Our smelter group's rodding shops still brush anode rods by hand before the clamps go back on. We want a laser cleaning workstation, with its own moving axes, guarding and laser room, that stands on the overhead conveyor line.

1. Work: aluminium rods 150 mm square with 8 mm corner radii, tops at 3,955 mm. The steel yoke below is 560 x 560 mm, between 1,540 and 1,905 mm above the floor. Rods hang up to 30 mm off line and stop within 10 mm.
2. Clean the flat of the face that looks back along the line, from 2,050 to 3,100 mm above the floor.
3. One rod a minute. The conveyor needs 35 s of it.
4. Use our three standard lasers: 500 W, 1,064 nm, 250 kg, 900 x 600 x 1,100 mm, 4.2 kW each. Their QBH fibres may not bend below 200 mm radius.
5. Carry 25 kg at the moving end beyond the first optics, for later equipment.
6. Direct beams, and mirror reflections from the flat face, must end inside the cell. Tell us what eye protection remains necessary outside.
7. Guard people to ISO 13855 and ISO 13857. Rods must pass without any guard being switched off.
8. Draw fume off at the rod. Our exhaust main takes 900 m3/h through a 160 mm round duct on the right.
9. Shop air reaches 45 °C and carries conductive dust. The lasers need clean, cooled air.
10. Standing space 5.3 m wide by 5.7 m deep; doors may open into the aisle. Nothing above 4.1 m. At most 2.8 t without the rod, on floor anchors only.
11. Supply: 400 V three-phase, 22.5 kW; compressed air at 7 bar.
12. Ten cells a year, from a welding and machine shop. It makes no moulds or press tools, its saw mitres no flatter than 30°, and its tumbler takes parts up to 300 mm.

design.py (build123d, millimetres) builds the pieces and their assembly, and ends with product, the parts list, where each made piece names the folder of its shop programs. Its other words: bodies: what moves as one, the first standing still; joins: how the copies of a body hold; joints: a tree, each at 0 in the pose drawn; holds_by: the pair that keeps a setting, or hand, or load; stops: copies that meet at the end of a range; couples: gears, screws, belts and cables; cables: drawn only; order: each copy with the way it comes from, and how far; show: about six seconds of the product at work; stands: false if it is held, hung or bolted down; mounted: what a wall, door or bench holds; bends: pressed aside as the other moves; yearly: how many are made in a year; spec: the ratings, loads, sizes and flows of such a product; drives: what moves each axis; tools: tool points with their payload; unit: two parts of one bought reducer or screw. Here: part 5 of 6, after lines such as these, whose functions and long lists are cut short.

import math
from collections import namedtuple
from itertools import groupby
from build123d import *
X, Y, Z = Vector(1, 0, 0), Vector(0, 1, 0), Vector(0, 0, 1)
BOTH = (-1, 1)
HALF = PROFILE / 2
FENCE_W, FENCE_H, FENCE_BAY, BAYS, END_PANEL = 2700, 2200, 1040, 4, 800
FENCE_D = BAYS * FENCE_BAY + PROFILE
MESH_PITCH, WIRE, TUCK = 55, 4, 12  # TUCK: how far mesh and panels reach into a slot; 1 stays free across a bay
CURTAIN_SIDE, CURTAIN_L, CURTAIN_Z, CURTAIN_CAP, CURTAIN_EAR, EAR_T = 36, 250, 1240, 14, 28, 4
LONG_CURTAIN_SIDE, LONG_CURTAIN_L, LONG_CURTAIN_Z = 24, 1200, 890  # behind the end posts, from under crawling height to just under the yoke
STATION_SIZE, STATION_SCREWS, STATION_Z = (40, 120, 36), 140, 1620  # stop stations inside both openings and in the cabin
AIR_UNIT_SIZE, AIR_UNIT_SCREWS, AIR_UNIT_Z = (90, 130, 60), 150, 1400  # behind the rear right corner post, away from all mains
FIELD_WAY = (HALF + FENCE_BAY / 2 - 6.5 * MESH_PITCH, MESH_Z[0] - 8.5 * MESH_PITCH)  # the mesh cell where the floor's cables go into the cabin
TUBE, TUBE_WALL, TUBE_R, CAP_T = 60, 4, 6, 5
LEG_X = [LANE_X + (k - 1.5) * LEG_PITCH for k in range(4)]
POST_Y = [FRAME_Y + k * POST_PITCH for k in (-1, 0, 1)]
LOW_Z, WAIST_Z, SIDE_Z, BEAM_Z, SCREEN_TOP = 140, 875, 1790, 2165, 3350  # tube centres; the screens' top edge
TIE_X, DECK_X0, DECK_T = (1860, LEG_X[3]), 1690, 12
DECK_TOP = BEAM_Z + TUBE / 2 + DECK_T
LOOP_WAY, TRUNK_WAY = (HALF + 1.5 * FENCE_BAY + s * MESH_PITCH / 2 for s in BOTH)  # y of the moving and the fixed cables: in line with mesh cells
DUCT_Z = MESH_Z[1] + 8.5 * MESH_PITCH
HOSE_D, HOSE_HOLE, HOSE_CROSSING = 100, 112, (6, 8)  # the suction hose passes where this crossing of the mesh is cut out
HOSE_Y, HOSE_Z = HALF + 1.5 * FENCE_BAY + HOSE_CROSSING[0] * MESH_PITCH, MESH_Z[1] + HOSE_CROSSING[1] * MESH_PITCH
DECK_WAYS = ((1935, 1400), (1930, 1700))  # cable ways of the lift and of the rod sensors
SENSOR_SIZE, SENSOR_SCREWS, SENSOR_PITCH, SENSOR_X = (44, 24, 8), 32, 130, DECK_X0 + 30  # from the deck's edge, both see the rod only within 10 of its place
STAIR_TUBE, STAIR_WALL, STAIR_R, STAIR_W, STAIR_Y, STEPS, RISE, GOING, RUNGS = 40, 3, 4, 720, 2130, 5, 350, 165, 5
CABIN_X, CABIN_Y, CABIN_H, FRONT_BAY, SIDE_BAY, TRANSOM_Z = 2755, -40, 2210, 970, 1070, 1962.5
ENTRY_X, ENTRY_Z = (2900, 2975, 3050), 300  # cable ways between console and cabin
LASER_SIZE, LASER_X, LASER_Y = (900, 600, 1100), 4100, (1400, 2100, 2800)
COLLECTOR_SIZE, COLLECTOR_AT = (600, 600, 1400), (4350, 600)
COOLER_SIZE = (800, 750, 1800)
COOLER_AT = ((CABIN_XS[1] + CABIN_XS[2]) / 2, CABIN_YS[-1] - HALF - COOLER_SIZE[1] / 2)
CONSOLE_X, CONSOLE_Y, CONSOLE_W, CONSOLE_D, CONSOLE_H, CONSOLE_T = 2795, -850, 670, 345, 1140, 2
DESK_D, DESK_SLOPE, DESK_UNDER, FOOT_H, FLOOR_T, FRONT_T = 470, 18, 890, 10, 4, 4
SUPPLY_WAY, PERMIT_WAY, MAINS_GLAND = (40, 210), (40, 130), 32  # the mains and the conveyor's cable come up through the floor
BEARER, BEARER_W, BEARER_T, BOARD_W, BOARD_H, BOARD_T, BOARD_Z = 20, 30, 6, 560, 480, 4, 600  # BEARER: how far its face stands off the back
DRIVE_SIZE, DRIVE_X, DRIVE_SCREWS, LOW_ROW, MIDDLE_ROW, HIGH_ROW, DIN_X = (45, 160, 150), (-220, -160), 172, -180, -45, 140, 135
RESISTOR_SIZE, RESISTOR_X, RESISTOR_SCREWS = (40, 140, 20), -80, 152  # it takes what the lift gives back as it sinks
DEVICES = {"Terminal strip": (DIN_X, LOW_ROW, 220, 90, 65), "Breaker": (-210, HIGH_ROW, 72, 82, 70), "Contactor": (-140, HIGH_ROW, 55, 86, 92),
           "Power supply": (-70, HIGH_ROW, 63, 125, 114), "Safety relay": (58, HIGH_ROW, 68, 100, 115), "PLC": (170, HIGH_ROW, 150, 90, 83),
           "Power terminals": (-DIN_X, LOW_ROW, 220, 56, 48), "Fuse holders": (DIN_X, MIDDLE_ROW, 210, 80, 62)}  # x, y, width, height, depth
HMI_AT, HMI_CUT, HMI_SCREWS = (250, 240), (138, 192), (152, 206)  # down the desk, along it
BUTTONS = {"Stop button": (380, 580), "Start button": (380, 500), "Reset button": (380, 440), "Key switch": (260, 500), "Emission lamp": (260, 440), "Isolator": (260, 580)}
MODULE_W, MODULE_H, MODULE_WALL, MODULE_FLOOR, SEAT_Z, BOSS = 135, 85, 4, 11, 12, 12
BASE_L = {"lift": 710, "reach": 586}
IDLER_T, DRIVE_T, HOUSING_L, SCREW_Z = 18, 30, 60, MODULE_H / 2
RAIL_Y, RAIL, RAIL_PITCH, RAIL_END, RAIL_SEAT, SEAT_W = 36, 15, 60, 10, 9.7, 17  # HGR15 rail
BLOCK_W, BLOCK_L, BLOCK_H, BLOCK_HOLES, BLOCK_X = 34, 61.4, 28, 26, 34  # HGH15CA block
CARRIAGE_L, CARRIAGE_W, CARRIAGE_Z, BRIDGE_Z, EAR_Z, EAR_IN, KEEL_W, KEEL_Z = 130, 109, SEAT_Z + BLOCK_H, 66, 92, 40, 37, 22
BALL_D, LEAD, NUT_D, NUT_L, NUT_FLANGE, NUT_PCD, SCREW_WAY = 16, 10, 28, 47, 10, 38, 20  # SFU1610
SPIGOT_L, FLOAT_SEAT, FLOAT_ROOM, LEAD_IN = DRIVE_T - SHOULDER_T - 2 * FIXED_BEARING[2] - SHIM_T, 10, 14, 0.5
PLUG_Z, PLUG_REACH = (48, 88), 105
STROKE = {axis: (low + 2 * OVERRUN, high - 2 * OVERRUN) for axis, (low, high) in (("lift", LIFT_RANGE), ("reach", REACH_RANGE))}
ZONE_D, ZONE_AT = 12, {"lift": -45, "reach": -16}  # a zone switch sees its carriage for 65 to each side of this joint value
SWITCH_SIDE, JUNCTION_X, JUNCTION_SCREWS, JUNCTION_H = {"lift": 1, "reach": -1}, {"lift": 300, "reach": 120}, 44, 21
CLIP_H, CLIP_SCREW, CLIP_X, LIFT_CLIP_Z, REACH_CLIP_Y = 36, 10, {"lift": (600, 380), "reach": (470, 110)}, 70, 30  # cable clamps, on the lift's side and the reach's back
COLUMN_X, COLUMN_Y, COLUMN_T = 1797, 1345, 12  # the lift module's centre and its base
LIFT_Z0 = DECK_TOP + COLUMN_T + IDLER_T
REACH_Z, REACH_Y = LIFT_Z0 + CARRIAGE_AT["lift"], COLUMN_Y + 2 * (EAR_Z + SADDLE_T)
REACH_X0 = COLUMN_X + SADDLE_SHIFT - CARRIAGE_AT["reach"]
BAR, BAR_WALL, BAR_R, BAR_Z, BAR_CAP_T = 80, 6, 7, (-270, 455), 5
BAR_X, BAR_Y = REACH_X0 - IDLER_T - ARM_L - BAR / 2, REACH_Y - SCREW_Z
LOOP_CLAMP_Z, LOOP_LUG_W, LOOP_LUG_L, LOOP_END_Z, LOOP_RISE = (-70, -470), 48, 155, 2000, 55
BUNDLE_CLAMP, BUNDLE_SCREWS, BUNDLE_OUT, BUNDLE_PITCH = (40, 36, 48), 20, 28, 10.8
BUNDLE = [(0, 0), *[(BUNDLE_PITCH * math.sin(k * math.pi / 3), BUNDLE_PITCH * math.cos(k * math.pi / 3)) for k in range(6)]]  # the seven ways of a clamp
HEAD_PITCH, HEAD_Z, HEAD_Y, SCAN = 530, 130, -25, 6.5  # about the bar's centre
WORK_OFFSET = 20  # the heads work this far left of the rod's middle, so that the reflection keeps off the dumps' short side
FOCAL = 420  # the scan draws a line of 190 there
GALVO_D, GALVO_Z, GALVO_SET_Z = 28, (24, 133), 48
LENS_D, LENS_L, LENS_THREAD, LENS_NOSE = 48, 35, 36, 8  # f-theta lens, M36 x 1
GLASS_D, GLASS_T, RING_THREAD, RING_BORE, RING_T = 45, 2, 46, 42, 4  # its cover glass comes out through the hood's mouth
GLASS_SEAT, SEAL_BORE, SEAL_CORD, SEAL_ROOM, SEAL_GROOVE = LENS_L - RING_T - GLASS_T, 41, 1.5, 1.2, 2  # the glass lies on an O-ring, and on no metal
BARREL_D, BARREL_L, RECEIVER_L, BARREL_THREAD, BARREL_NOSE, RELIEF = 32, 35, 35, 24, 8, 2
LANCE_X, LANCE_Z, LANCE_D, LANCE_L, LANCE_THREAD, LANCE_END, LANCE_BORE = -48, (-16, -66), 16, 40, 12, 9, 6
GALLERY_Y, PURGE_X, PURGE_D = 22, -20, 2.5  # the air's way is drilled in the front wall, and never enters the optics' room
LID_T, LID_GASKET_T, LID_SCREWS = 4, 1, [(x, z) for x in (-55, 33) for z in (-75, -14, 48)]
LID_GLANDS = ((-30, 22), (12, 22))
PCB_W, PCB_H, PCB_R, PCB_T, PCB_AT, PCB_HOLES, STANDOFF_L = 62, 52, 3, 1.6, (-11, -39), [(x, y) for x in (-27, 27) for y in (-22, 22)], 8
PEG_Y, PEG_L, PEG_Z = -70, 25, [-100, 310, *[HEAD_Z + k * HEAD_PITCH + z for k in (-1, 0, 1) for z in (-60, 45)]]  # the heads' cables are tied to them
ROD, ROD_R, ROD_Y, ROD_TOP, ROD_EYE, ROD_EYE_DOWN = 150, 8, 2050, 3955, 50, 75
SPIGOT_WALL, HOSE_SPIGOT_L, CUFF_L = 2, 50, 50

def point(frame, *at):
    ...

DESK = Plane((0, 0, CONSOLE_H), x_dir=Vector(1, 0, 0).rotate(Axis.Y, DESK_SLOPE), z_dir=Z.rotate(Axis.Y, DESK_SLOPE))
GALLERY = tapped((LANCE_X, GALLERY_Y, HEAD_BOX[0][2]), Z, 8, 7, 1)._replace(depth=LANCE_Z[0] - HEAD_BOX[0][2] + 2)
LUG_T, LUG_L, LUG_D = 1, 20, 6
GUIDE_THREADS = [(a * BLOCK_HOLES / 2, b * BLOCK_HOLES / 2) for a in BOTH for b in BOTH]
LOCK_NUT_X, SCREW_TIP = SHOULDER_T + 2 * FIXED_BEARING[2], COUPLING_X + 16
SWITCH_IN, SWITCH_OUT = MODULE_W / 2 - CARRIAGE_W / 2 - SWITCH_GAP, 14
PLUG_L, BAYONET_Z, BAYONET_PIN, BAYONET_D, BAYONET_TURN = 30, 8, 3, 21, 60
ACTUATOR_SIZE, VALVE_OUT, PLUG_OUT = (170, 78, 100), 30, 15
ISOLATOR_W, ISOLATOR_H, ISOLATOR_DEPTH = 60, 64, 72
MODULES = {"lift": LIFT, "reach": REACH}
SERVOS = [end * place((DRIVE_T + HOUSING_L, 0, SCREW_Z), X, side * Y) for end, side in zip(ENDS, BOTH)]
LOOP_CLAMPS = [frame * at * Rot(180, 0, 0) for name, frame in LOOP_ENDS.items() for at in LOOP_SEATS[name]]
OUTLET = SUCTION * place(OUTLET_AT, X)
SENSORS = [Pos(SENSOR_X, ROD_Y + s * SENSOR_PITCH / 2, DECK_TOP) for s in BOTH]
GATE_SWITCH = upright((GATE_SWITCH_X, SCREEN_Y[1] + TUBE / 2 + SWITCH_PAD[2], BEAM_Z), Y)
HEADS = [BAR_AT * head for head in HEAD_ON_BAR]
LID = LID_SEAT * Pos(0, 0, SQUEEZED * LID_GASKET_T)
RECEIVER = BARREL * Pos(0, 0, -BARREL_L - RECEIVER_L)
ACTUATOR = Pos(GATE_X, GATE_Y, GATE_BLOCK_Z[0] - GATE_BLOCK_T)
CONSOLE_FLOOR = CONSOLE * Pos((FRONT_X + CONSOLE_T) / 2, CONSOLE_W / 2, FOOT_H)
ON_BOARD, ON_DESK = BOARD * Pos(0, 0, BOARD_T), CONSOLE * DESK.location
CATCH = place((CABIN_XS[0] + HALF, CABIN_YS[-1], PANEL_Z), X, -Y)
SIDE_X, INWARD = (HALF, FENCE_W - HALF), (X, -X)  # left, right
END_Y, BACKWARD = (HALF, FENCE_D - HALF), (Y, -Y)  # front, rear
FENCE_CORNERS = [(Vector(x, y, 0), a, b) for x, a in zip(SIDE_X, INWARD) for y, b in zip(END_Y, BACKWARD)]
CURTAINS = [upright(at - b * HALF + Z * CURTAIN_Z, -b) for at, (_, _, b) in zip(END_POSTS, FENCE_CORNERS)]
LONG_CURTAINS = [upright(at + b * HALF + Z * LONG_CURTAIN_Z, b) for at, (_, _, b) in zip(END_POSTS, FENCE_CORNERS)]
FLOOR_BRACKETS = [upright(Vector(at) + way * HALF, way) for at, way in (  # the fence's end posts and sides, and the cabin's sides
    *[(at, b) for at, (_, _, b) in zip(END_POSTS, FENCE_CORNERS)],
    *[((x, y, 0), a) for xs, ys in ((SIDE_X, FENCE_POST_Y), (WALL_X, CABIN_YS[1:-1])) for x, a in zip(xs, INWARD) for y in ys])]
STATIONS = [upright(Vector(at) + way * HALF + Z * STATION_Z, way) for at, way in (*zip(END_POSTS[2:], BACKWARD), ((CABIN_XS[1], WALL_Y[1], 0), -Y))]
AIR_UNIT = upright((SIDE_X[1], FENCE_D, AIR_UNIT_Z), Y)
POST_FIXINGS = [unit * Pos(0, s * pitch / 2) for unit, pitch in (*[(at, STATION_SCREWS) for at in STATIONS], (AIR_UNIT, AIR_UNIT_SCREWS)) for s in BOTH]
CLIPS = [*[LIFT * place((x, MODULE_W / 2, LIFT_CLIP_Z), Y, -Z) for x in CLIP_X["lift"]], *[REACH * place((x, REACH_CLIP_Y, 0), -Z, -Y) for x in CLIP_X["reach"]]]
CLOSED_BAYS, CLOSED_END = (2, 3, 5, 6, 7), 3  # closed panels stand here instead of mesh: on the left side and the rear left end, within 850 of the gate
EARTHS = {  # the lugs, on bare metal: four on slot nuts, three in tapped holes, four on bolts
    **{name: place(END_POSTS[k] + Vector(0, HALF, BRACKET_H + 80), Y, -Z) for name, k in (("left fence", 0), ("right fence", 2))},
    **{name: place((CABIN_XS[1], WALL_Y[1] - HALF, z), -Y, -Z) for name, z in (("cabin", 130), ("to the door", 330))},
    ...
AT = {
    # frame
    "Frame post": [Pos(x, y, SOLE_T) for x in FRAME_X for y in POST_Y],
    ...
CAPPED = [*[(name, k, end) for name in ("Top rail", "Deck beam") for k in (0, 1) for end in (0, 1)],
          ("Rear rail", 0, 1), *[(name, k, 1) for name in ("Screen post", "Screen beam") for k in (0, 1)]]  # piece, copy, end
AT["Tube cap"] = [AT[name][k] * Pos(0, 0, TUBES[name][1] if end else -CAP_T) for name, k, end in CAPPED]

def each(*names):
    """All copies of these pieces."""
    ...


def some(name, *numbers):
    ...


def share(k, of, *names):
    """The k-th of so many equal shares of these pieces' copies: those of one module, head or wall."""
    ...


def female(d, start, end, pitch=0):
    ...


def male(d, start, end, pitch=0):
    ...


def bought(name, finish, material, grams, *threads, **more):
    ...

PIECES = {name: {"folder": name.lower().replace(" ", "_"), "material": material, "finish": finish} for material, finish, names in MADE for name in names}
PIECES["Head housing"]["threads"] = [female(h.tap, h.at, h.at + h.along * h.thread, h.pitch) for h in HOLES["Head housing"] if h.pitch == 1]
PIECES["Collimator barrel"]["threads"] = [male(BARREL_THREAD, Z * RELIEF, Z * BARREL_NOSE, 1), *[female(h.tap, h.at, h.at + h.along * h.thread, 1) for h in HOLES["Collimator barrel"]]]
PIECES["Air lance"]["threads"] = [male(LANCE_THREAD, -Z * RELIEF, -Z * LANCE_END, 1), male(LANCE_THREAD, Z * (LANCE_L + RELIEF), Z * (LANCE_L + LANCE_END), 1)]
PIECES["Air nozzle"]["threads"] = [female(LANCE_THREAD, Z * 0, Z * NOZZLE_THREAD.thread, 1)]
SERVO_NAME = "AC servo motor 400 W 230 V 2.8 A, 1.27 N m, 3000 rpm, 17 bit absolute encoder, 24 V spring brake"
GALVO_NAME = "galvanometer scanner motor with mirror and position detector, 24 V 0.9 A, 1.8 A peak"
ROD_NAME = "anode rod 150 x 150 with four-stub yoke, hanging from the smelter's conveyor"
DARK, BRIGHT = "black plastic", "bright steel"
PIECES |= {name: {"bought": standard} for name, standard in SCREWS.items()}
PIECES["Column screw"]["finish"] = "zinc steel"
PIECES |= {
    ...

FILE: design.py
    "Button nut": bought("lock nut M22 x 1 for a panel operator", DARK, "PA6", 3, female(22, Z * 0, Z * 6, 1)),
    **{f"{axis.title()} ball screw": bought(f"ball screw SFU1610 x {length + SCREW_TIP + FLOAT_SEAT + 2}", BRIGHT, "steel", round(1.4 * length + 50), male(12, X * (length + LOCK_NUT_X), X * (length + DRIVE_T), 1)) for axis, length in BASE_L.items()},
    **{f"{axis.title()} ball nut": bought(f"ball screw SFU1610 x {length + SCREW_TIP + FLOAT_SEAT + 2}", BRIGHT, "steel", 230) for axis, length in BASE_L.items()},
    **{f"{axis.title()} rail": bought(f"linear guide rail HGR15 x {length - 2 * RAIL_END}", BRIGHT, "steel", round(1.45 * (length - 2 * RAIL_END))) for axis, length in BASE_L.items()},
    "Guide block": bought("linear guide block HGH15CA with double wipers and grease nipple", BRIGHT, "steel", 180, *[female(4, (x, y, BLOCK_H), (x, y, BLOCK_H - 6)) for x, y in GUIDE_THREADS]),
    "Lock nut": bought("bearing lock nut M12 x 1", "blackened steel", "steel", 9, female(12, Z * 0, Z * 8, 1)),
    "Coupling": bought("jaw coupling 30 x 36, clamp hubs 10 and 14", "aluminium", "aluminium", 52),
    "Servo": bought(SERVO_NAME, "black paint", "aluminium", 1300), "Servo rotor": bought(SERVO_NAME, BRIGHT, "steel", 340),
    "Limit switch": bought("inductive proximity switch M8 x 1, 2 mm on all metals, 24 V, normally closed", "nickel", "brass", 14, male(8, Z * 0, Z * -SWITCH_IN, 1)),
    "Zone switch": bought("fail-safe inductive switch M12 x 1, two channels, 24 V", "nickel", "brass", 26, male(ZONE_D, Z * 0, Z * -SWITCH_IN, 1)),
    "Junction box": bought("passive junction box, 8 ports, 24 V 4 A", "light grey plastic", "PBT", 50), "Air manifold": bought("push-in air manifold, 8 to 3 x 6", "aluminium", "aluminium", 55),
    "Galvanometer": bought(GALVO_NAME, "aluminium", "steel", 260), "Scan mirror": bought(GALVO_NAME, "chrome", "steel", 25),
    "Fold mirror": bought("dielectric mirror 20 x 3, 1064 nm", "chrome", "glass", 2), "Collimator lens": bought("collimating lens 18, fused silica", "clear", "glass", 2),
    "Field lens": bought("f-theta lens 420 mm, 1064 nm, M36 x 1, with a cell for its cover glass", "clear", "glass", 150, male(LENS_THREAD, Z * 0, Z * -LENS_NOSE, 1),
                         female(RING_THREAD, Z * LENS_L, Z * GLASS_SEAT, 0.75)),
    "Cover glass": bought("cover glass 45 x 2", "clear", "glass", 7),
    "Glass ring": bought("retaining ring for optics M46 x 0.75", "black paint", "aluminium", 3, male(RING_THREAD, Z * 0, Z * RING_T, 0.75)),
    "Fibre plug": bought("air-cooled fibre connector QBH", "aluminium", "stainless steel", 120),
    "Fibre receiver": bought("QBH bayonet receiver with locking ring and interlock bridge, M24 x 1", "aluminium", "aluminium", 75, male(BARREL_THREAD, Z * RECEIVER_L, Z * (RECEIVER_L + BARREL_NOSE), 1)),
    "Air fitting": bought("push-in air fitting 6, M8 x 1", "nickel", "brass", 12, male(8, Z * 0, Z * -5.5, 1)),
    "Rod stem": bought(ROD_NAME, "#b3a696 paint", "aluminium", 124000, prop=True),
    "Rod yoke": bought(ROD_NAME, "#666666 paint", "steel", 460000, prop=True)}

# ---------------------------------------------------------------- bodies
MODULE_BODY = ("Idler block", "Idler screw", "Idler buffer", "Floating bearing outer", "Drive block", "Drive block screw", "Drive buffer", "Fixed bearing outer", "Motor housing", "Housing screw",
               "Bearing shim", "Cable clamp", "Cable clamp screw", "Servo", "Servo screw", "Cover screw", "Limit switch", "Zone switch", "Junction box", "Junction screw", "End dowel", "Key plug")
MODULE_SPINDLE = ("Floating bearing inner", "Fixed bearing inner", "Lock nut", "Coupling", "Servo rotor")
HEAD_PARTS = ("Head housing", "Galvanometer", "Galvanometer screw", "Mirror post", "Fold mirror", "Mirror screw", "Collimator barrel", "Collimator lens", "Fibre plug", "Fibre receiver", "Field lens",
              "Cover glass", "Glass seal", "Lens hood", "Hood screw", "Air lance", "Air nozzle", "Head lid", "Lid screw", "Head gland", "Air fitting", "Standoff", "Scanner board", "Board screw",
              "Head clamp", "Clamp screw", "Focus washer", "Focus screw", "Post dowel", "Glass ring", "Lid gasket", "Gallery plug")
BODIES = {
    "frame": each("Frame post"),
    "carriages": each("Carriage", "Guide block", "Block screw", "Nut screw", "Dowel", "Ear screw", "Lift ball nut", "Reach ball nut", "Lift saddle", "Reach saddle", "Saddle washer", "Saddle bolt")
    + some("Diamond pin", 3, 6),
    "boom": share(1, 2, *MODULE_BODY) + each("Reach base", "Reach cover", "Reach rail", "Reach rail screw", "Switch guard", "Guard screw", "Arm", "Arm screw", "Head bar", "Bar bolt", "Bar cap",
                                             "Bar bottom", "Reach brush", "Head plate", "Head plate screw", "Cable peg", "Air manifold", "Manifold screw", "Loop arm", "Loop arm screw", *HEAD_PARTS)
    + each("Beam dump", "Dump screw", "Mount plug") + each("Fibre clamp")[:-1] + each("Fibre clamp screw")[:-2] + some("Diamond pin", 4, 5),
    **{f"{axis} spindle": share(k, 2, *MODULE_SPINDLE) + each(f"{axis.title()} ball screw") for k, axis in enumerate(MODULES)},
    **{f"mirror {k}": some("Scan mirror", k) for k in (1, 2, 3)},
    "gate": each("Gate pin", "Gate stile", "Gate arm", "Gate screen", "Gate bearing inner", "Actuator pinion", "Gate striker", "Gate striker screw"),
    "door": each("Door", "Hinge door leaf", "Door screw", "Door nut", "Handle", "Handle screw", "Door striker", "Striker screw")
    + [each(name)[-1] for name in ("Window", "Earth lug", "Earth bolt", "Earth nut")]}


# ---------------------------------------------------------------- joins
def joined(kind, first, second):
    """Joins two lists of copies in pairs; a list of one meets all of the other."""
    count = max(len(first), len(second))
    return [[first[k % len(first)], second[k % len(second)], kind] for k in range(count)]


def caps(*names, end):
    return [f"Tube cap-{k + 1}" for k, (name, _, which) in enumerate(CAPPED) if name in names and which == end]


def between(members, *ends):
    return [join for end in ends for join in joined("weld", members, end)]


SIDE_WALLS = each("Duct panel") + each("Side panel")[:BAYS - 1] + each("Exhaust panel") + each("Side panel")[BAYS - 1:]
JOINS = [  # MIG fillet welds on the frame, stair and gate; TIG on the console and the head bar; plug welds on the gate's screen; the column is welded from behind only
    *joined("weld", each("Tube cap"), [f"{name}-{k + 1}" for name, k, _ in CAPPED]),
    *joined("weld", each("Frame post"), some("Top rail", 1, 1, 1, 2, 2, 2)), *joined("weld", each("Foot plate"), each("Frame post", "Frame leg")),
    *between(each("Side rail"), some("Frame post", 1, 1, 2, 2, 4, 4, 5, 5), some("Frame post", 2, 2, 3, 3, 5, 5, 6, 6)),
    *between(each("Front rail"), some("Frame post", 1, 4), some("Frame leg", 1, 2)), *between(each("Rear rail"), some("Frame post", 3), some("Frame leg", 3, 4)),
    *between(each("Low rail"), ["Frame post-1", "Frame leg-1", "Frame leg-2", "Frame post-3", "Frame leg-3", "Frame leg-4"], ["Frame leg-1", "Frame leg-2", "Frame post-4", "Frame leg-3", "Frame leg-4", "Frame post-6"]),
    *between(each("Deck post"), ["Top rail-2"], each("Deck beam"), some("Brace", 1, 2)), *between(each("Deck beam"), some("Brace", 1, 2), ["Deck-1"]),
    *between(each("Deck tie", "Cable tie beam"), ["Deck beam-1"], ["Deck beam-2"]),
    *between(each("Screen post"), ["Top rail-1"], each("Screen beam"), some("Brace", 3, 4), ["Screen tie-1"]), *between(each("Screen beam"), some("Brace", 3, 4), ["Screen tie-2"]),
    *between(each("Gate pad"), ["Screen post-2"]), ["Switch pad-1", "Screen beam-2", "weld"], ["Loop lug-1", "Cable tie beam-1", "weld"],
    *between(each("Left rod guide"), caps("Screen beam", end=1)), *between(each("Right rod guide"), ["Deck tie-1", "Deck beam-2", "Suction duct-1"]),
    *between(each("Suction duct"), each("Duct cap", "Hose spigot")),
    *[join for k in (0, 1) for uprights in [share(k, 2, "Stair post", "Stair riser")] for join in (
        *between(share(k, 2, "Stair going"), uprights[:-1], uprights[1:]), *between(share(k, 2, "Stair runner"), uprights[:1], uprights[-1:]),
        *between(each("Stair rung"), uprights[:1] * RUNGS + [riser for riser in uprights[1:] for _ in (0, 1)]))],
    ["Stair post-2", "Frame post-5", "weld"], ["Rod stem-1", "Rod yoke-1", "weld"],
    *between(each("Gate stile"), each("Gate pin"), each("Gate arm")), *between(each("Gate screen"), each("Gate arm")),
    *between(each("Near cheek", "Far cheek"), ["Console shell-1"], ["Console floor-1"], ["Console front-1"]),
    *between(each("Console bearer"), each("Near cheek"), each("Far cheek")), ["Slot grille-1", "Console shell-1", "weld"],
    ["Column plate-1", "Column foot-1", "weld"], *between(each("Head bar"), each("Bar cap", "Bar bottom")),
    *joined("glue", each("Window"), SIDE_WALLS + each("Entry panel", "Front panel", "Door")),  # on a bed of elastic MS polymer 2 thick, which lets the panes grow
    *joined("glue", each("Fold mirror", "Collimator lens"), each("Mirror post", "Collimator barrel")),
    *joined("snap", each("Tie grommet", "Deck grommet", "Cheek grommet", "Hose grommet"), each("Cable tie beam") + each("Deck") * 2 + each("Far cheek") * 3 + each("Cable fascia")),
    *joined("snap", each("Wall grommet"), each("Cable fascia") * 2 + each("Duct panel") + each("Entry panel") * 3), ["Hose cuff-1", "Hose spigot-1", "clamp"],
    ["Exhaust grommet-1", "Exhaust panel-1", "snap"], ["Exhaust duct-1", "Dust collector-1", "clamp"],
    *joined("press", each("Gate bearing outer"), each("Gate block")), *joined("glue", each("Gate bearing inner"), each("Gate pin")),  # retaining compound, which sets once the gate hangs
    *joined("press", each("End dowel"), each("Lift base") * 2 + each("Reach base") * 2), *joined("press", each("Post dowel"), some("Head housing", 1, 1, 2, 2, 3, 3)),
    *joined("press", each("Key plug"), some("Motor housing", 1, 1, 2, 2)), *joined("press", each("Cabin post cap"), each("Cabin corner post")),
    *joined("press", each("Fence post cap"), [post for k in range(4) for post in share(k, 4, "Fence corner post", "Fence end post")]),
    *joined("glue", each("Lift brush", "Reach brush"), each("Lift cover") * 2 + each("Reach cover") * 2),
    *joined("press", each("Floating bearing inner"), each("Lift ball screw", "Reach ball screw")),  # the outer ring slides in its seat
    *joined("press", each("Dowel"), each("Carriage")),  # m6 in H7, and shut in by the saddles
    *joined("press", each("Diamond pin"), each("Lift base") * 2 + ["Carriage-1"] + each("Reach base") * 2 + ["Carriage-2"]),  # with the lands square to the line to the dowel
    *joined("press", each("Standoff"), [lid for lid in each("Head lid") for _ in PCB_HOLES]),  # self-clinching
    *joined("clamp", each("Coupling"), each("Lift ball screw", "Reach ball screw", "Servo rotor")),
    *joined("snap", each(*DEVICES), some("DIN rail", 1, 2, 2, 2, 3, 3, 4, 5))]


# ---------------------------------------------------------------- order of assembly
def put(what, way=Z, travel=60):
    return {"put": what, "from": [round(v, 6) + 0 for v in way], "travel": travel}


def singly(what, way=Z, travel=60):
    return [put([copy], way, travel) for copy in what]


def group(name, *steps):
    return {"group": name, "steps": list(steps)}


def axes(frame):
    plane = Plane(frame)
    return plane.x_dir, plane.y_dir, plane.z_dir


def earthed(*names, path=None):
    """Puts a lug and its screw on each of these earth points."""
    for name in names:
        for piece in ("Earth lug", "Earth screw"):
            copy = some(piece, list(EARTHS).index(name) + 1)
            yield {"put": copy, "path": path} if path else put(copy, axes(EARTHS[name])[2], 30)


def bolted(name):
    """Puts bolt, lug and nut on an earth point in sheet."""
    k, out = list(EARTHS).index(name) - len(EARTHS), axes(EARTHS[name])[2]
    return [put([each(piece)[k]], way, 30) for piece, way in (("Earth bolt", -out), ("Earth lug", out), ("Earth nut", out))]


def anchored(first, count, way, travel):
    """Slides the nuts into the posts, and screws these floor brackets on."""
    out, pairs = axes(FLOOR_BRACKETS[first])[2], slice(2 * first, 2 * (first + count))
    return [put(each("Bracket nut")[pairs], way, travel), put(each("Floor bracket")[first:first + count], out), put(each("Bracket screw")[pairs], out)]


def hung(k):
    """Hangs a stop station or the air unit on its post."""
    out = axes(POST_FIXINGS[2 * k])[2]
    return [put(share(k, 4, "Post unit nut"), Z, 900), put([each("Stop station", "Air unit")[k]], out), put(share(k, 4, "Post unit screw"), out)]


def frame_steps():
    yield put(each("Frame post", "Frame leg"))
    yield put(each("Foot plate"), -Z)
    yield put(each("Side rail"), X, 100)
    yield put(each("Low rail"), Y, 100)
    yield put(each("Front rail", "Rear rail", "Top rail"))
    yield group("stair", put(each("Stair post", "Stair riser")), put(each("Stair going", "Stair runner"), X), put(each("Stair rung"), Y))
    yield put(["@stair"], Z, 1850)
    yield put(each("Deck post", "Screen post"))
    yield put(some("Brace", 1, 2), -X)
    yield put(some("Brace", 3, 4), X)
    yield put(each("Deck beam", "Screen beam"))
    yield put(each("Deck tie", "Cable tie beam", "Screen tie"), Z, 100)
    yield put(caps("Top rail", end=0), -Y)
    yield put(caps("Top rail", end=1) + each("Gate pad", "Switch pad"), Y)
    yield put(caps("Deck beam", end=0), -X)
    yield put(caps("Deck beam", "Rear rail", "Screen beam", end=1), X)
    yield put(each("Left rod guide", "Right rod guide"), Z, 150)
    yield put(each("Deck") + caps("Screen post", end=1))
    yield put(each("Loop lug"), -Z)
    yield put(each("Suction duct"), Z, 220)
    yield put(["Duct cap-1"], -Z)
    yield put(["Duct cap-2"])
    yield put(each("Hose spigot"), X)
    yield put(each("Levelling screw"))


def gate_steps():
    yield group("gate", put(each("Gate stile")), put(["Gate pin-1"], -Z), put(["Gate pin-2"]), put(each("Gate arm"), X), put(each("Gate screen"), -Y),
                put(each("Gate striker"), -Y), put(each("Gate striker screw"), Y))
    yield put(each("Gate switch"), Y)
    yield put(each("Sensor screw")[-2:], Y)
    yield put(each("Buffer washer"), Y)
    yield put(each("Gate buffer"), Y)
    yield group("lower gate block", put(["Gate block-1"]), put(["Gate bearing outer-1", "Gate bearing inner-1"]), put(each("Gate actuator", "Actuator pinion"), -Z), put(each("Actuator screw")))
    yield group("upper gate block", put(["Gate block-2"]), put(["Gate bearing outer-2", "Gate bearing inner-2"], -Z))
    yield put(["@lower gate block"], Y, 150)
    yield put(share(0, 2, "Gate washer"), Y)
    yield put(share(0, 2, "Gate bolt"), Y, 100)
    yield put(["@gate"], Z, 80)
    yield put(["@upper gate block"], Z, 80)
    yield put(share(1, 2, "Gate washer"), Y)
    yield put(share(1, 2, "Gate bolt"), Y, 100)
    yield put(each("Side screen"), X, 30)
    yield put(each("Screen washer"), X, 30)
    yield put(each("Screen screw"), X, 30)


def module(k, axis):
    along, across, up = axes(MODULES[axis])
    name = axis.title()

    def own(*names):
        return share(k, 2, *names)

    def bearing(n):
        return own("Fixed bearing inner")[n:n + 1] + own("Fixed bearing outer")[n:n + 1]

    return group(
        f"{axis} module", put(each(f"{name} base")), *[put([dowel, pin], s * along) for dowel, pin, s in zip(own("End dowel"), own("Diamond pin"), BOTH)],
        put(each(f"{name} rail"), up, 100), put(each(f"{name} rail screw"), up, 100),
        put(own("Guide block")[2:], -along, 450), put(own("Guide block")[:2], -along, 450),
        group(f"{axis} carriage", put(own("Carriage")), put(own("Dowel") + own("Diamond pin")[2:], up), put(each(f"{name} ball screw", f"{name} ball nut"), along, 450), put(own("Nut screw"), along)),
        put([f"@{axis} carriage"], up, 100), put(own("Block screw"), up),
        put(own("Floating bearing inner", "Floating bearing outer"), -along),
        group(f"{axis} idler end", put(own("Idler block")), put(own("Idler buffer"), along)), put([f"@{axis} idler end"], -along), put(own("Idler screw"), -along),
        group(f"{axis} drive end", put(own("Drive block")), put(own("Drive buffer"), -along)), put([f"@{axis} drive end"], along, 100), put(own("Drive block screw"), along),
        put(bearing(0), along, 80), put(bearing(1), along, 80), put(own("Lock nut", "Bearing shim"), along), put(own("Motor housing"), along), put(own("Housing screw"), along, 90),
        put(own("Coupling"), along), put(own("Servo", "Servo rotor"), along), put(own("Servo screw"), along, 120), put(own("Key plug"), up),
        put(own("Limit switch", "Zone switch"), across * SWITCH_SIDE[axis]), put(own("Junction box"), across), put(own("Junction screw"), across),
        put(own("Cable clamp"), axes(CLIPS[2 * k])[2]), put(own("Cable clamp screw"), axes(CLIPS[2 * k])[2]),
        group(f"{axis} cover", put(each(f"{name} cover")), put(each(f"{name} brush"), -up)), put([f"@{axis} cover"], up), put(own("Cover screw"), up),
        put(each(f"{name} saddle"), up), put(own("Ear screw"), up))


def head(k):
    right, beam, up = axes(HEADS[k])

    def own(*names):
        return share(k, 3, *names)

    return group(
        f"head {k + 1}", put(own("Head housing")),
        group(f"fold mirror {k + 1}", put(own("Mirror post")), put(own("Fold mirror"), right - up)), put([f"@fold mirror {k + 1}"], -beam), put(own("Post dowel"), up), put(own("Mirror screw"), up),
        put(own("Galvanometer", "Scan mirror"), up, 80), put(own("Galvanometer screw"), beam),
        group(f"collimator {k + 1}", put(own("Collimator barrel")), put(own("Collimator lens"), up)), put([f"@collimator {k + 1}"], -up),
        put(own("Fibre receiver", "Air fitting"), -up), put(own("Gallery plug"), -right),
        put(own("Fibre plug"), -up) | {"turn": {"at": list(AT["Fibre plug"][k].position), "axis": list(up), "angle": BAYONET_TURN}},
        put(own("Field lens"), beam), put(own("Glass seal"), beam), put(own("Cover glass"), beam), put(own("Glass ring"), beam),
        put(own("Lens hood"), beam), put(own("Hood screw"), beam), put(own("Air lance"), beam), put(own("Air nozzle"), beam),
        group(f"lid {k + 1}", put(own("Head lid")), put(own("Standoff", "Head gland"), -beam), put(own("Scanner board"), beam), put(own("Board screw"), beam)),
        put(own("Lid gasket"), -beam), put([f"@lid {k + 1}"], -beam), put(own("Lid screw"), -beam), put(own("Head clamp"), right), put(own("Clamp screw"), right))


def robot_steps():
    yield group("column", put(each("Column foot")), put(each("Column plate")), module(0, "lift"), put(["@lift module"], Y, 130), put(each("Column screw"), -Y), put(each("Column foot screw"), -Z))
    yield put(["@column"])
    yield put(each("Column washer", "Rod sensor"))
    yield put(each("Column bolt") + each("Sensor screw")[:-2])
    yield from earthed("frame")
    yield group("boom", module(1, "reach"), put(["@reach module"]), put(each("Switch guard"), -Z), put(each("Guard screw"), -Z), put(each("Arm"), -X), put(each("Arm screw"), -X, 130))
    yield put(["@boom"], Y, 100)
    yield put(each("Saddle washer"), -Y, 30)
    yield put(each("Saddle bolt"), -Y, 40)
    yield group("bar", put(each("Head bar")), put(each("Bar cap")), put(each("Bar bottom"), -Z), put(each("Mount plug"), Y))
    yield put(["@bar"], -X)
    yield put(each("Bar bolt"), -X, 110)
    for name in ("Head plate", "Head plate screw", "Air manifold", "Manifold screw"):
        yield put(each(name), -X)
    yield put(each("Cable peg", "Hose cuff"), X)
    yield group("loop arm", put(each("Loop arm")), put(each("Fibre clamp")[:-1], Y), put(each("Fibre clamp screw")[:-2], -Y))
    yield put(["@loop arm"], Y)
    yield put(each("Loop arm screw"), Y)
    yield put(each("Fibre clamp")[-1:], Y)
    yield put(each("Fibre clamp screw")[-2:], -Y)
    for k in range(3):
        yield head(k)
        yield put([f"@head {k + 1}"], -X)
    yield put(each("Focus washer"), -X, 30)
    yield put(each("Focus screw"), -X, 30)
    for k in range(3):
        yield put(share(k, 3, "Beam dump"), Y, 20)
        yield put(share(k, 3, "Dump screw"), Y, 30)


def fence_steps():
    sides, panels, ends = (each(name) for name in ("Side mesh", "Fence panel", "End mesh"))
    sides = [*sides[:2], *panels[:2], sides[2], *panels[2:], *sides[3:], *each("Hose mesh")]
    ends = [*ends[:CLOSED_END], *each("Fence end panel"), *ends[CLOSED_END:]]
    for k, inward in enumerate(INWARD):
        rails, posts, screws = (share(k, 2, name) for name in ("Fence long rail", "Fence half post", "Fence post screw"))
        meshes = sides[2 * BAYS * k:2 * BAYS * (k + 1)]
        yield group(f"fence side {k + 1}", put(rails[:1]), put(posts[:3]), put(screws[:3], -Z), *anchored(4 + 3 * k, 3, Z, 1100), put(meshes[:4], Z, 1100), put(rails[1:2]),
                    put(share(k, 2, "Fence stud"), Z, 100), put(posts[3:]), put(meshes[4:], Z, 1100), put(rails[2:]), put(screws[3:]))
        yield put([f"@fence side {k + 1}"])
    for k, (_, a, b) in enumerate(FENCE_CORNERS):
        rails, meshes = share(k, 4, "Fence short rail"), ends[2 * k:2 * k + 2]
        yield group(f"fence end {k + 1}", put(share(k, 4, "Fence corner post")), put(rails, a), put(share(k, 4, "Fence corner screw"), -a, 80), put(meshes, a, 800),
                    put(share(k, 4, "Fence end post"), a), put(share(k, 4, "Fence end screw"), a, 80), put(share(k, 4, "Curtain nut"), Z, 1200),
                    put(share(k, 4, "Light curtain", "Curtain end"), -b), put(share(k, 4, "Curtain screw"), -b), put(share(k, 4, "Long curtain nut"), Z, 2000),
                    put(share(k, 4, "Long light curtain", "Long curtain end"), b), put(share(k, 4, "Long curtain screw"), b), *([] if k % 2 else [put(some("Earth slot nut", k // 2 + 1), -Z, 260)]),
                    *anchored(k, 1, -Z, 160), *{2: hung(0), 3: hung(1) + hung(3)}.get(k, []), put(share(k, 4, "Fence post cap")))
        yield put([f"@fence end {k + 1}"], -b)
        yield put(share(k, 4, "Fence side screw"), -b, 80)
    yield from earthed("left fence", "right fence", path=[[0, 150, 0]])
    for k, way in enumerate((X, Y)):
        yield put(share(k, 2, "Warning plate"), -way)
        yield put(share(k, 2, "Sign spacer"), way)
        yield put(share(k, 2, "Sign strip"), way)
        yield put(share(k, 2, "Sign screw"), -way)


def cabin_steps():
    yield put(each("Laser unit", "Dust collector", "Air conditioner"))
    for k, inward in enumerate(INWARD):
        rails, screws = share(k, 2, "Cabin side rail"), share(k, 2, "Cabin post screw")
        fascias = each("Side fascia")[3:] if k else each("Side fascia")[:3] + each("Cable fascia")
        yield group(f"cabin side {k + 1}", put(rails[:1]), put(each("Cabin strut")[3 * k:3 * k + 3]), put(screws[:3], -Z), *anchored(10 + 3 * k, 3, Z, 1950),
                    put(SIDE_WALLS[4 * k:4 * k + 4], Z, 1950),
                    put(each("Window")[4 * k:4 * k + 4], inward), put(rails[1:]), put(share(k, 2, "Cabin stud"), Z, 100), put(share(k, 2, "Fascia post")), put(fascias, Z, 250),
                    put(share(k, 2, "Cabin eaves rail")), put(screws[3:]), *([] if k else [put(each("Wall grommet")[:3] + each("Hose grommet"), -X), *bolted("cable fascia")]))
        yield put([f"@cabin side {k + 1}"])
    yield put(each("Exhaust grommet"), X)
    yield put(each("Exhaust duct"), X, 100)
    for k, inward in enumerate(BACKWARD):
        rails, screws, posts, corners = (share(k, 2, name) for name in ("Cabin end rail", "Mullion screw", "Cabin corner post", "Cabin corner screw"))
        if k:
            for bay in range(BAYS):
                yield put(some("Roof panel", bay + 1), Y, (BAYS - bay) * SIDE_BAY)
                if bay < BAYS - 1:
                    yield put(some("Cabin strut", 10 + bay), Y, 100)
            yield put(share(0, 2, "Roof screw"), -X, 70)
            yield put(share(1, 2, "Roof screw"), X, 70)
        panels = each("Vent panel") if k else each("Entry panel", "Front panel")
        nuts = [put(each("Hinge slot nut") + some("Earth slot nut", 3, 4), Z, 1900), *earthed("cabin", "to the door"), *hung(2)] if k else []
        yield group(f"cabin end {k + 1}", put(rails[:1]), put(some("Cabin strut", 7 + k)), put(screws[:1], -Z), *nuts, put(panels, Z, 1950), put(rails[1:]), put(screws[1:]),
                    put(share(k, 2, "End fascia")), put(some("Cabin strut", 13 if k else 9)),
                    *([group("catch post", put(posts[:1]), put(each("Catch nut"), Z, 1300)), put(["@catch post"], -X)] if k else [put(posts[:1], -X)]), put(posts[1:], X),
                    put(corners[:3], -X, 80), put(corners[3:], X, 80), *([] if k else [put(some("Window", 9, 10), Y), put(each("Wall grommet")[3:], -Y), *bolted("entry panel")]))
        yield put([f"@cabin end {k + 1}"], -inward)
        yield put(share(k, 2, "Cabin side screw"), -inward, 80)
    yield put(each("Cabin post cap"))
    yield put(each("Door switch"), X)
    yield put(each("Catch screw"), X)
    yield group("door", put(each("Door")), put(each("Window")[-1:], -Y), put(each("Handle"), Y), put(each("Handle screw"), -Y),
                put(each("Door striker"), -Y), put(each("Striker screw"), Y), *bolted("door"),
                *[put(some("Hinge frame leaf", k) + some("Hinge door leaf", k), Y) for k in (1, 2)], put(each("Door screw"), Y), put(each("Door nut"), -Y))
    yield put(["@door"], Y)
    yield put(each("Hinge screw"), Y)


def console_steps():
    yield group("control panel", put(each("Mounting plate")), put(each("DIN rail", "Servo drive", "Braking resistor"), X), put(each("DIN rail screw", "Unit screw"), X),
                *singly(each(*DEVICES), X, 20))
    from_the_hatch = [list(DESK.z_dir * -50), [-60, 0, 0], [0, 0, -250], [350, 0, 0]]
    yield group("hatch", put(each("Console hatch")), *bolted("hatch"))
    yield group("console", put(each("Console shell")), put(each("Slot grille"), X), put(each("Console floor"), -Z), put(each("Near cheek"), -Y), put(each("Console bearer"), X),
                put(each("Far cheek"), Y), put(each("Console front"), X), put(each("Console foot"), -Z),
                {"put": each("Foot nut", "Conveyor gland", "Mains gland"), "path": [[0, 0, 70], [400, 0, 0]]}, put(each("Filter screw"), -X),
                *[{"put": each(name), "path": [[60, 0, 0], [0, -90, 0], [340, 0, 0]]} for name in ("Filter mat", "Filter nut")], put(each("Cheek grommet"), Y),
                put(each("Touch panel", *BUTTONS), DESK.z_dir, 80), put(each("Touch panel screw"), DESK.z_dir),
                {"put": each("Button nut", "Touch panel nut"), "path": from_the_hatch}, {"put": each("Isolator switch"), "path": from_the_hatch},
                put(["@control panel"], X, 400), put(each("Plate screw"), X), *earthed("console", "to the hatch", path=[[200, 0, 0], [0, -60, 0], [250, 0, 0]]),
                put(each("Hatch gasket"), X), put(["@hatch"], X), put(each("Hatch screw"), X))
    yield put(["@console"])


ORDER = [group("frame", *frame_steps()), put(["@frame"]), put(each("Tie grommet"), -X, 80), put(each("Deck grommet")), *gate_steps(), *robot_steps(), *cabin_steps(), *fence_steps(), *console_steps(),
         put(each("Rod stem", "Rod yoke"), -Z, 20)]


# ---------------------------------------------------------------- cables and hoses
def cable(d, finish, *way, bend=0):
    """A run through corners, bent at four diameters unless told otherwise. A body's name holds for the corners after it."""
    body, corners, through = "frame", [], []
    for item in way:
        if isinstance(item, str):
            body = item
        else:
            corners.append((body, *(item if isinstance(item, list) else (Vector(item), None))))
    for k, (body, at, heading) in enumerate(corners):
        before, after = at - corners[max(k - 1, 0)][1], corners[min(k + 1, len(corners) - 1)][1] - at
        if heading or k in (0, len(corners) - 1) or before.get_angle(after) < 1:
            passes = [(at, heading or before + after)]
        else:
            room = min(before.length / (2 if k > 1 else 1.05), after.length / (2 if k < len(corners) - 2 else 1.05))
            reach = min((bend or 4 * d) * math.tan(math.radians(before.get_angle(after)) / 2), 0.98 * room)
            passes = [(at - before.normalized() * reach, before), (at + after.normalized() * reach, after)]
        through += [[body, [round(v, 2) for v in p], [round(v, 4) for v in h.normalized()]] for p, h in passes]
    return {"d": d, "finish": finish, "through": through}


def lane(k, corners, rows=3, pitch=8.5):
    """The k-th of rows x rows runs that lie side by side along the same corners."""
    return [Vector(c) + (Vector(k % rows, k // rows, (k + k // rows) % rows) - Vector(1, 1, 1) * (rows - 1) / 2) * pitch for c in corners]


def headed(at, way):
    return [Vector(at), way]


BLACK, LIGHT, AIR, FIBRE, HOSE, EARTH = "black rubber", "light grey plastic", "#9fb4c4 plastic", "#77787a plastic", "#9a9b9d plastic", "#8a9a3c plastic"
WALL_RUN, BOARD_X, JUNCTION_Z = CABIN_X + 140, CONSOLE_X + CONSOLE_T + BEARER + BOARD_T, LIFT_Z0 + JUNCTION_X["lift"]
# The loop hangs free, 1550 long between its clamps, and bends at 200 or more over both strokes. Parked, it leaves its clamp 75 beside the yoke's path and runs away from it.
LOOP_BOTTOM = Vector(1805, 1570, 1215)
UNDER = {name: point(ON_BOARD, x, MIDDLE_ROW - DRIVE_SIZE[1] / 2, 120) for name, x in zip(MODULES, DRIVE_X)}
UNDER |= {name: point(ON_BOARD, x, y - h / 2, 32) for name, (x, y, _, h, _) in (("terminals", DEVICES["Terminal strip"]), ("power", DEVICES["Power terminals"]))}


def from_lug(name, length=22):
    return [point(EARTHS[name], LUG_L + run, 0, LUG_D / 2) for run in (0, length)]


def into_console(x):
    return [(x, 100, ENTRY_Z), (x, CONSOLE_Y + CONSOLE_W - 60, ENTRY_Z)]


def up_into(unit, last, shift=0):
    """From the console's entry to the underside of a unit."""
    end = UNDER[unit] + Y * shift
    return [(end.X, end.Y, last.Z), end]


def down_the_wall(k, y, unit, shift):
    """From the fascia, down the cabin's wall and into the console."""
    run = lane(k, [(WALL_RUN, y, DUCT_Z), (WALL_RUN, y, 15), (WALL_RUN, 400, 15), (ENTRY_X[1], 250, 15), *into_console(ENTRY_X[1])])
    return run + up_into(unit, run[-1], shift)


def trunk(k, way, unit, shift):
    """Through the deck, its tie, a mesh cell and the fascia."""
    x, y = DECK_WAYS[way]
    return lane(k, [(x, y, DECK_TOP + 50), (x, y, BEAM_Z), (x, TRUNK_WAY, BEAM_Z), (TIE_X[1] + TUBE / 2 + 50, TRUNK_WAY, BEAM_Z),
                    (FENCE_W - HALF - 55, TRUNK_WAY, DUCT_Z)]) + down_the_wall(k, TRUNK_WAY, unit, shift)


def round_the_loop(way, first):
    """One way of the bundle: through the arm's clamps from this one on, round the loop, and through the fixed clamp toward the mesh."""
    a, b = BUNDLE[way]
    *moving, fixed = ([headed(point(at, a, s * BUNDLE_CLAMP[1] / 2, BUNDLE_OUT + b), axes(at)[1]) for s in BOTH] for at in LOOP_CLAMPS[first:])
    level = TIE_X[1] + (DUCT_Z - LOOP_END_Z) / math.tan(math.radians(LOOP_RISE / 2)) - BUNDLE_CLAMP[1] / 2
    return [*[p for ends in moving for p in ends], "frame", headed(LOOP_BOTTOM + Vector(0, b, a), X), *fixed, headed((level, LOOP_WAY + b, DUCT_Z + a), X)]


def off_the_boom(k, unit, shift, *start):
    """Over the reach module, through the clamps on its back, and down the loop arm."""
    way, turn, clamp = (3, 0, 2)[k], start[-1], point(CLIPS[-1], 0, 0, CLIP_H / 2 + 8.5 * (k - 1))
    arm = point(LOOP_CLAMPS[0], BUNDLE[way][0], 0, BUNDLE_OUT + BUNDLE[way][1])
    return ["boom", *start, (turn.X, clamp.Y, turn.Z), (turn.X, clamp.Y, clamp.Z), clamp - X * 150, (arm.X, arm.Y, clamp.Z), *round_the_loop(way, 0), *down_the_wall(1 + 3 * k, LOOP_WAY, unit, shift)]

def axis_cables():
    back = COLUMN_Y + MODULE_H + 8
    for k, z in enumerate(PLUG_Z):
        plug, clamp = point(SERVOS[0], PLUG_REACH, 0, z), point(CLIPS[0], 0, 0, CLIP_H / 2 + 8.5 * (k - 1))
        yield cable(7, BLACK, plug, plug - X * 26, (plug.X - 26, back, plug.Z), (clamp.X, back, plug.Z), (clamp.X, clamp.Y, plug.Z - 90), (clamp.X, clamp.Y, DECK_TOP + 130),
                    *trunk(3 * k, 0, "lift", 20 * k - 10))
        plug = point(SERVOS[1], PLUG_REACH, 0, z)
        yield cable(7, BLACK, *off_the_boom(k, "reach", 20 * k - 10, plug, plug + Z * 26))
    box = point(AT["Junction box"][0], -28.5, 0, 12)
    yield cable(7, BLACK, box, (box.X + 22, box.Y, box.Z - 70), (box.X + 22, box.Y, DECK_TOP + 130), *trunk(6, 0, "terminals", -100))
    for k, switch in enumerate(AT["Limit switch"][:3] + AT["Zone switch"][:1]):
        at, z = switch.position + X * 10, JUNCTION_Z + 8 * k - 12
        yield cable(4, BLACK, at - Y * (4 if k < 3 else ZONE_D / 2), at - Y * (32 + 5 * k), (at.X, at.Y - 32 - 5 * k, z), (at.X, at.Y - 12.5, z))
    box = AT["Junction box"][1].position + Z * 12
    yield cable(8, BLACK, *off_the_boom(2, "terminals", -90, box + X * 28.5, box + X * 65 + Z * 4))
    for k, switch in enumerate(AT["Limit switch"][3:] + AT["Zone switch"][1:]):
        at, y, x, port = switch.position - Z * (8 + 4.2 * (k % 2)), REACH_Y + 3, REACH_X0 - 16 - 5 * k, box.X + 8 * k - 12
        run = at.Y - 15.5
        yield cable(4, BLACK, "boom", at - Y * (4 if k < 3 else ZONE_D / 2), (at.X - 6, run, at.Z), (x, run, at.Z), (x, y + 4, at.Z), (x, y, REACH_Z), (x, y, box.Z + 6), (port, y, box.Z), (port, box.Y + 12.5, box.Z))
    for k, at in enumerate(SENSORS):
        sensor, (x, y) = point(at, SENSOR_SIZE[0] / 2, 0, 4), DECK_WAYS[1]
        yield cable(4, BLACK, sensor, (x + 60 + 6 * k, sensor.Y, sensor.Z), (x + 60 + 6 * k, y + 30, sensor.Z), *trunk(5 - 3 * k, 1, "terminals", 6 * k - 80))
    yield cable(5, EARTH, *from_lug("frame"), *trunk(8, 0, "terminals", -66))


def head_cables():
    """Along the head bar all leads wear aluminised sleeves against the rod's reflection."""
    box, manifold = AT["Junction box"][1].position + Z * 12, AT["Air manifold"][0].position - X * 11
    lid = point(LID, 0, 0, LID_T).Y
    for k, at in enumerate(HEADS):
        (x1, z1), (x2, z2) = LID_GLANDS
        out, x, y = point(at, x1, lid - 48, z1), BAR_X - BAR / 2 + 5 + 6.5 * k, BAR_Y + PEG_Y + 8
        yield cable(6, LIGHT, "boom", point(at, x1, lid + 16, PCB_AT[1] + PCB_H / 2), point(at, x1, lid + 24, z1), point(at, x1, lid, z1), out, (x, out.Y, out.Z), (x, y, out.Z + (box.Z > out.Z) * 50 - 30),
                    (x, y, box.Z + 7 * k - 7), (BAR_X + BAR, y, box.Z + 7 * k - 7), (box.X - 70, box.Y, box.Z + 7 * k - 7), box + Vector(-28.5, 0, 7 * k - 7))
        yield cable(5, LIGHT, "boom", *[point(at, *p) for p in ((0, -GALVO_D / 2, 115), (0, lid - 42, 115), (x2, lid - 42, z2), (x2, lid, z2), (x2, lid + 20, z2), (x2, lid + 16, PCB_AT[1] + PCB_H / 2))])
        fitting, low = GALLERY.at - Z * 18, GALLERY.at.Z - 44
        out, port = point(at, -9, lid - 80 - 7 * k, low), manifold + Vector(0, -10, 12 * k - 12)
        yield cable(6, AIR, "boom", *[point(at, *p) for p in (fitting, (LANCE_X, GALLERY_Y, low), (LANCE_X - 10, GALLERY_Y - 48, low))], out, (port.X, out.Y, port.Z), port)
    start, way, supply = manifold + Z * 32, point(LOOP_CLAMPS[0], 0, 0, BUNDLE_OUT + BUNDLE_PITCH), point(AIR_UNIT, -33, AIR_UNIT_SIZE[1] / 2, 35)
    yield cable(8, AIR, "boom", start, start + Z * 35, (start.X, way.Y, start.Z + 35), (way.X, way.Y, start.Z - 60), *round_the_loop(1, 1),
                (supply.X, LOOP_WAY + BUNDLE_PITCH, DUCT_Z), (supply.X, supply.Y, DUCT_Z), supply)
    for k, at in enumerate(HEADS):
        y, z, top = LOOP_WAY + BUNDLE[6 - k][1], DUCT_Z + BUNDLE[6 - k][0], Vector(LASER_X - 300, LASER_Y[k], LASER_SIZE[2])
        yield cable(10, FIBRE, "boom", headed(point(at * RECEIVER, 0, 0, -PLUG_L), -axes(at)[2]), *round_the_loop(6 - k, 2 - k),
                    (WALL_RUN + 120, y, z), (WALL_RUN + 420, y, z - 220), (top.X, top.Y, z - 220), top, bend=210)
    inlet = Vector(*COLLECTOR_AT, COLLECTOR_SIZE[2])
    yield cable(HOSE_D, HOSE, point(OUTLET, 0, 0, HOSE_SPIGOT_L), point(OUTLET, 0, 0, 300), (TIE_X[1], HOSE_Y, HOSE_Z), (WALL_RUN + 300, HOSE_Y, HOSE_Z), (inlet.X, inlet.Y, HOSE_Z), inlet)


def field_cables():
    """Curtains, gate, stop stations, air unit and earths: along the floor and behind the low rails, and through a low mesh cell into the cabin."""
    rail_y, floor, side, front = POST_Y[0] + TUBE / 2 + 16, 14, FENCE_W - END_PANEL / 2 + 4.5 * MESH_PITCH, 150
    inside = [(side, FIELD_WAY[0] + 120, floor)]
    across = [(LEG_X[3] - 200, rail_y, LOW_Z), (LEG_X[3] - 80, rail_y, floor), (side, rail_y, floor), *inside]
    rear_way = [(side, FENCE_D + 35, FIELD_WAY[1]), (side, FENCE_D - 100, FIELD_WAY[1]), (side, FENCE_D - 2 * front, floor)]

    def entry(k, corners):
        run = lane(k, [*corners, *into_console(ENTRY_X[0])], 4, 6.2)
        return run + up_into("terminals", run[-1], 8 * k - 52)

    def home(k, corners):
        return entry(k, [*corners, (side, *FIELD_WAY), (ENTRY_X[0], *FIELD_WAY)])

    def from_the_left(x):
        return [(x, rail_y + 50, floor), (x + 60, rail_y, LOW_Z), *across]

    def from_the_right(x, rear):
        return [(x, FENCE_D - front, floor), (side, FENCE_D - front, floor), *inside] if rear else [(x, front, floor), (side - 120, front, floor)]

    def under_the_air_unit(x, drop):
        return [point(AIR_UNIT, x, -AIR_UNIT_SIZE[1] / 2 - down, 35) for down in (0, drop)]

    for k, (short, long, (_, a, b)) in enumerate(zip(CURTAINS, LONG_CURTAINS, FENCE_CORNERS)):
        start, end = point(short, 0, -CURTAIN_L / 2 - CURTAIN_CAP, 14), point(long, 0, -LONG_CURTAIN_L / 2 - CURTAIN_CAP, 16)
        foot, cascade, lead = Vector(start.X, start.Y, 4), end + a * 6, end - a * 6
        beside, x = foot + a * 50, (end - a * 30).X
        yield cable(5, LIGHT, start, foot, beside, beside + b * 90, cascade - Z * 90, cascade)
        yield cable(5, LIGHT, lead, lead - Z * 90, *home(k, [(x, (end + b * 90).Y, floor), *from_the_left(x)] if k < 2 else from_the_right(x, k % 2)))
    x, y = LEG_X[0] + TUBE / 2 + 8, POST_Y[1] + TUBE / 2 - 15
    plug, port = (point(ACTUATOR, out, (ACTUATOR_SIZE[1] + VALVE_OUT) / 2, z) for out, z in ((-45 - PLUG_OUT, -45), (-45, -60)))
    for k, (d, start, x) in enumerate(((6, plug, x), (5, point(GATE_SWITCH, 0, -SENSOR_SIZE[1] / 2, 4), x + 8))):
        first = [start, start - Z * 22] if k else [start]
        yield cable(d, LIGHT, *first, (x, start.Y, first[-1].Z), (x, start.Y, SIDE_Z), (x, y, SIDE_Z), (x, y, LOW_Z), *home(4 + k, [(x + 10, rail_y, LOW_Z), *across]))
    x, rear = x + 8, POST_Y[2] - TUBE / 2 - 8
    yield cable(8, AIR, port, (x, port.Y, port.Z), (x, port.Y, SIDE_Z), (x, rear, SIDE_Z), (x, rear, LOW_Z), (LEG_X[3] - 200, rear, LOW_Z), (LEG_X[3] - 80, rear, floor),
                *lane(15, [(side, rear, floor), *rear_way[::-1]], 4, 6.2), *under_the_air_unit(30, 1000)[::-1])
    for x, d in ((-30, 8), (-10, 6)):  # the plant's air, and the drain
        yield cable(d, AIR, *under_the_air_unit(x, AIR_UNIT_Z - AIR_UNIT_SIZE[1] / 2))
    yield cable(5, LIGHT, *under_the_air_unit(10, 1000), *home(6, [*rear_way, *inside]))
    for k, name in enumerate(("left fence", "right fence")):
        lead = from_lug(name)
        x = lead[0].X
        yield cable(5, EARTH, *lead, *home(7 + k, from_the_right(x, False) if k else [(x, front, floor), *from_the_left(x + 50)]))
    for k, at in enumerate(STATIONS):
        lead = [point(at, 12, y, LONG_CURTAIN_SIDE + 5) for y in (-STATION_SIZE[1] / 2, 400 - STATION_Z)]
        x, y = lead[0].X, lead[0].Y - 140
        yield cable(6, LIGHT, *lead, *(home(9 + k, from_the_right(x, k)) if k < 2 else entry(11, [(x, y, floor), (ENTRY_X[2] + 50, y, floor), (ENTRY_X[2] + 50, 400, floor)])))
    yield cable(5, EARTH, *from_lug("entry panel"), *entry(12, []))
    lead = from_lug("cable fascia")
    yield cable(5, EARTH, *lead, *entry(13, [(WALL_RUN - 40, lead[1].Y, lead[1].Z - 40), (WALL_RUN - 40, lead[1].Y, 2 * floor), (WALL_RUN - 40, 300, 2 * floor)]))


def cabin_cables():
    """Power, control and earth of the cabin and its units, through the third entry."""
    switch, lasers = point(CATCH, 15, 0, 12), LASER_X - LASER_SIZE[0] / 2
    units = [*[(lasers, y) for y in LASER_Y], (COLLECTOR_AT[0] - COLLECTOR_SIZE[0] / 2, COLLECTOR_AT[1]), (COOLER_AT[0] - COOLER_SIZE[0] / 2, COOLER_AT[1]), (lasers, LASER_Y[0] - 150)]
    lug = from_lug("cabin")
    starts = [*[(10, BLACK, [(x, y, 120), (x - 100, y, 120), (x - 220, y, 17)]) for x, y in units],
              (5, BLACK, [switch, switch - Y * 40, (switch.X, switch.Y - 40, 17)]), (5, EARTH, [*lug, (lug[0].X, lug[0].Y - 100, 17)])]
    for k, (d, finish, start) in enumerate(starts):
        shift = X * 0 if k == len(units) - 1 else (X * 11.5).rotate(Axis.Y, 360 / 7 * (k - (k >= len(units))))
        run = [Vector(p) + shift for p in ((ENTRY_X[2], start[-1][1], 17), (ENTRY_X[2], 260, 17), *into_console(ENTRY_X[2]))]
        yield cable(d, finish, *start, *run, *up_into("power" if k < len(units) - 1 else "terminals", run[-1], 11 * k + 14))
    for first, second in zip(LASER_Y, LASER_Y[1:]):  # the control cable goes on from laser to laser
        yield cable(8, BLACK, (lasers, first + 150, 120), (lasers - 50, first + 150, 120), (lasers - 50, second - 150, 120), (lasers, second - 150, 120))
    post, door = from_lug("to the door", 40), from_lug("door", 40)
    yield cable(5, EARTH, post[0], headed(post[1], -Z), headed((post[0] + door[0]) / 2 + Vector(0, -40, -130), -X), "door", headed(door[1], Z), door[0])


def console_cables():
    faces = {name: (x, y, d) for name, (x, y, _, _, d) in DEVICES.items()} | {axis: (x, MIDDLE_ROW, DRIVE_SIZE[2]) for axis, x in zip(MODULES, DRIVE_X)}
    faces["Braking resistor"] = (RESISTOR_X, MIDDLE_ROW, RESISTOR_SIZE[2])
    desk = {name: (*at, -ISOLATOR_DEPTH if name == "Isolator" else -50) for name, at in BUTTONS.items()} | {"Touch panel": (*HMI_AT, -34)}
    used = dict.fromkeys([*faces, *desk], 0)

    def lead(name, out):
        used[name] += 1
        if name in desk:
            at = point(ON_DESK, *desk[name]) + Y * 5 * (used[name] - 1)
            return [at, at - DESK.z_dir * 45, (BOARD_X + out, at.Y, DESK_UNDER - 20)]
        x, y, depth = faces[name]
        spot = (x + 12 * (used[name] % 3 - 1), y + 8 * (used[name] // 3) - 12)
        return [point(ON_BOARD, *spot, depth), point(ON_BOARD, *spot, out)]

    mains, permit = (point(CONSOLE_FLOOR, *way, -FOOT_H) for way in (SUPPLY_WAY, PERMIT_WAY))
    yield cable(20, BLACK, mains, mains + Z * (DESK_UNDER - 120), *lead("Isolator", 190)[1::-1], bend=70)
    yield cable(6, LIGHT, permit, permit + Z * (ENTRY_Z - 100), *up_into("terminals", Z * (ENTRY_Z - 50), 102))
    case, post, hatch = from_lug("console"), from_lug("to the hatch"), from_lug("hatch")
    yield cable(5, EARTH, *case, case[1] + X * 170, *reversed(lead("Power terminals", 170)))
    yield cable(5, EARTH, *post, post[1] + X * 200, hatch[1] + Vector(-80, 50, -250), *reversed(hatch))
    for k, (d, first, second) in enumerate((
            (15, "Isolator", "Breaker"), (15, "Breaker", "Fuse holders"), (12, "Fuse holders", "Power terminals"), (8, "Power terminals", "Contactor"), (6, "Power terminals", "Power supply"),
            (7, "Contactor", "lift"), (7, "Contactor", "reach"), (5, "Power supply", "PLC"), (5, "Power supply", "Safety relay"), (5, "Power supply", "Terminal strip"),
            (5, "Stop button", "Safety relay"), (5, "Reset button", "Safety relay"), (5, "Key switch", "Safety relay"), (5, "Emission lamp", "Safety relay"), (5, "Start button", "PLC"),
            (5, "Safety relay", "Contactor"), (5, "Safety relay", "lift"), (5, "Safety relay", "reach"), (8, "Safety relay", "Terminal strip"), (5, "Safety relay", "PLC"),
            (6, "Touch panel", "PLC"), (5, "PLC", "lift"), (5, "lift", "reach"), (8, "PLC", "Terminal strip"), (7, "lift", "Braking resistor"))):
        out = 200 + 7 * (k % 8)
        yield cable(d, LIGHT if d < 7 else BLACK, *lead(first, out), *reversed(lead(second, out)))


# Supply rails, and what hangs on them:
#   400 V 3-phase, 50 A: floor entry, isolator, C50 breaker with residual current trip, fuse holders (wired up to here in 10 mm2, insulated for 90 C), power terminals;
#     three lasers (230 V 18 A, one a phase, 25 A fuses), dust collector (4.5 A) and air conditioner (10.5 A).
#   Console, hatch, cabin, door, entry panel, cable fascia, frame and both fences have an earth wire of their own; the motors have theirs in their cables.
#   230 V, two 10 A fuses: the 24 V supply; the contactor and two servo drives (2.8 A, 10 A peak); each has one cable for motor and brake (1 mm2) and one for the encoder, and its own 24 V brake output.
#     The lift drive's chopper feeds the braking resistor; a second pair in that cable takes the resistor's thermal switch to the drive's fault input.
#   24 V, 10 A: power supply; PLC, touch panel, safety relay, brakes (0.3 A each), curtains (0.13 A each), sensors and lamps: 3.5 A.
#   24 V through the safety relay's outputs: exhaust valve and gate valve (0.13 A each), three scanner boards (0.9 A each, 1.9 A peak): 3 A, 6 A peak.
#   Air: air unit, behind its exhaust valve; 6 bar to the gate actuator; 4 bar into the line to the manifold, whose throttling fittings leave 0.1 in each head's gallery, for lances and hood.
# Limit, home and zone switches pass each module's junction box. The reach's box also passes 24 V, RS-485 and a gate line for each scanner board, which lets its laser emit only while its mirror sweeps.
# The control cable has a gate pair and an interlock pair for each laser; each fibre's own interlock loop closes in its receiver. The wires in the console lie in no ducts
# The safety relay's inputs and what they cut:
#   stop button, three stop stations, the curtains of both openings, door switch: contactor, the drives' torque (which sets the brakes), scanners, air and lasers, until the reset button is pressed;
#   key switch, gate switch (screen shut), the two rod sensors, the reach's zone switch (heads before the rod): all three lasers; lamps and sounders warn before they are let on;
#   the lift's zone switch (lift under +20): the top laser. Each beam that is let on so lies between 2060 and 3250 at the screen, which spans 1830 to 3350, and its reflection from the rod's face ends on its dump.
# The conveyor's cable carries its permit: the relay's contact in series with a PLC output that needs both home switches, the reach's encoder within 1 of its stroke's end (heads parked) and the gate's open switch.
# In each opening the short pair of curtains is cascaded into the long pair, and they share one input. The long pair's field spans 290 to 1490; the yoke passes over it without muting.
CABLES = [*axis_cables(), *head_cables(), *field_cables(), *cabin_cables(), *console_cables()]

FACE_AIM = -round(math.degrees(WORK_OFFSET / FOCAL) / 2, 1)  # mirror degrees to the middle of the rod's face
FACE_SCAN = math.floor(math.degrees(ROD / 2 / FOCAL) / 2)  # and from there to its edge
PASSES = [STROKE["lift"][0] + k * HEAD_PITCH / 10 for k in range(1, 11)]  # the lower heads clean 530 each, and the top one the last 106: from 2000 to 3165
TOP_HEAD_ENDS = ZONE_AT["lift"] + CARRIAGE_L / 2
SCREW_FORCE = 2 * math.pi * 0.9 / (LEAD / 1000)  # newtons for each N m at the screw
product = {
    "name": "Laser cleaning cell for anode rods",
    "yearly": 10,
    "pieces": PIECES,
    "bodies": BODIES,
    "joins": JOINS,
    "bends": [[brush, carriage] for axis, carriage in zip(MODULES, each("Carriage")) for brush in each(f"{axis.title()} brush")],
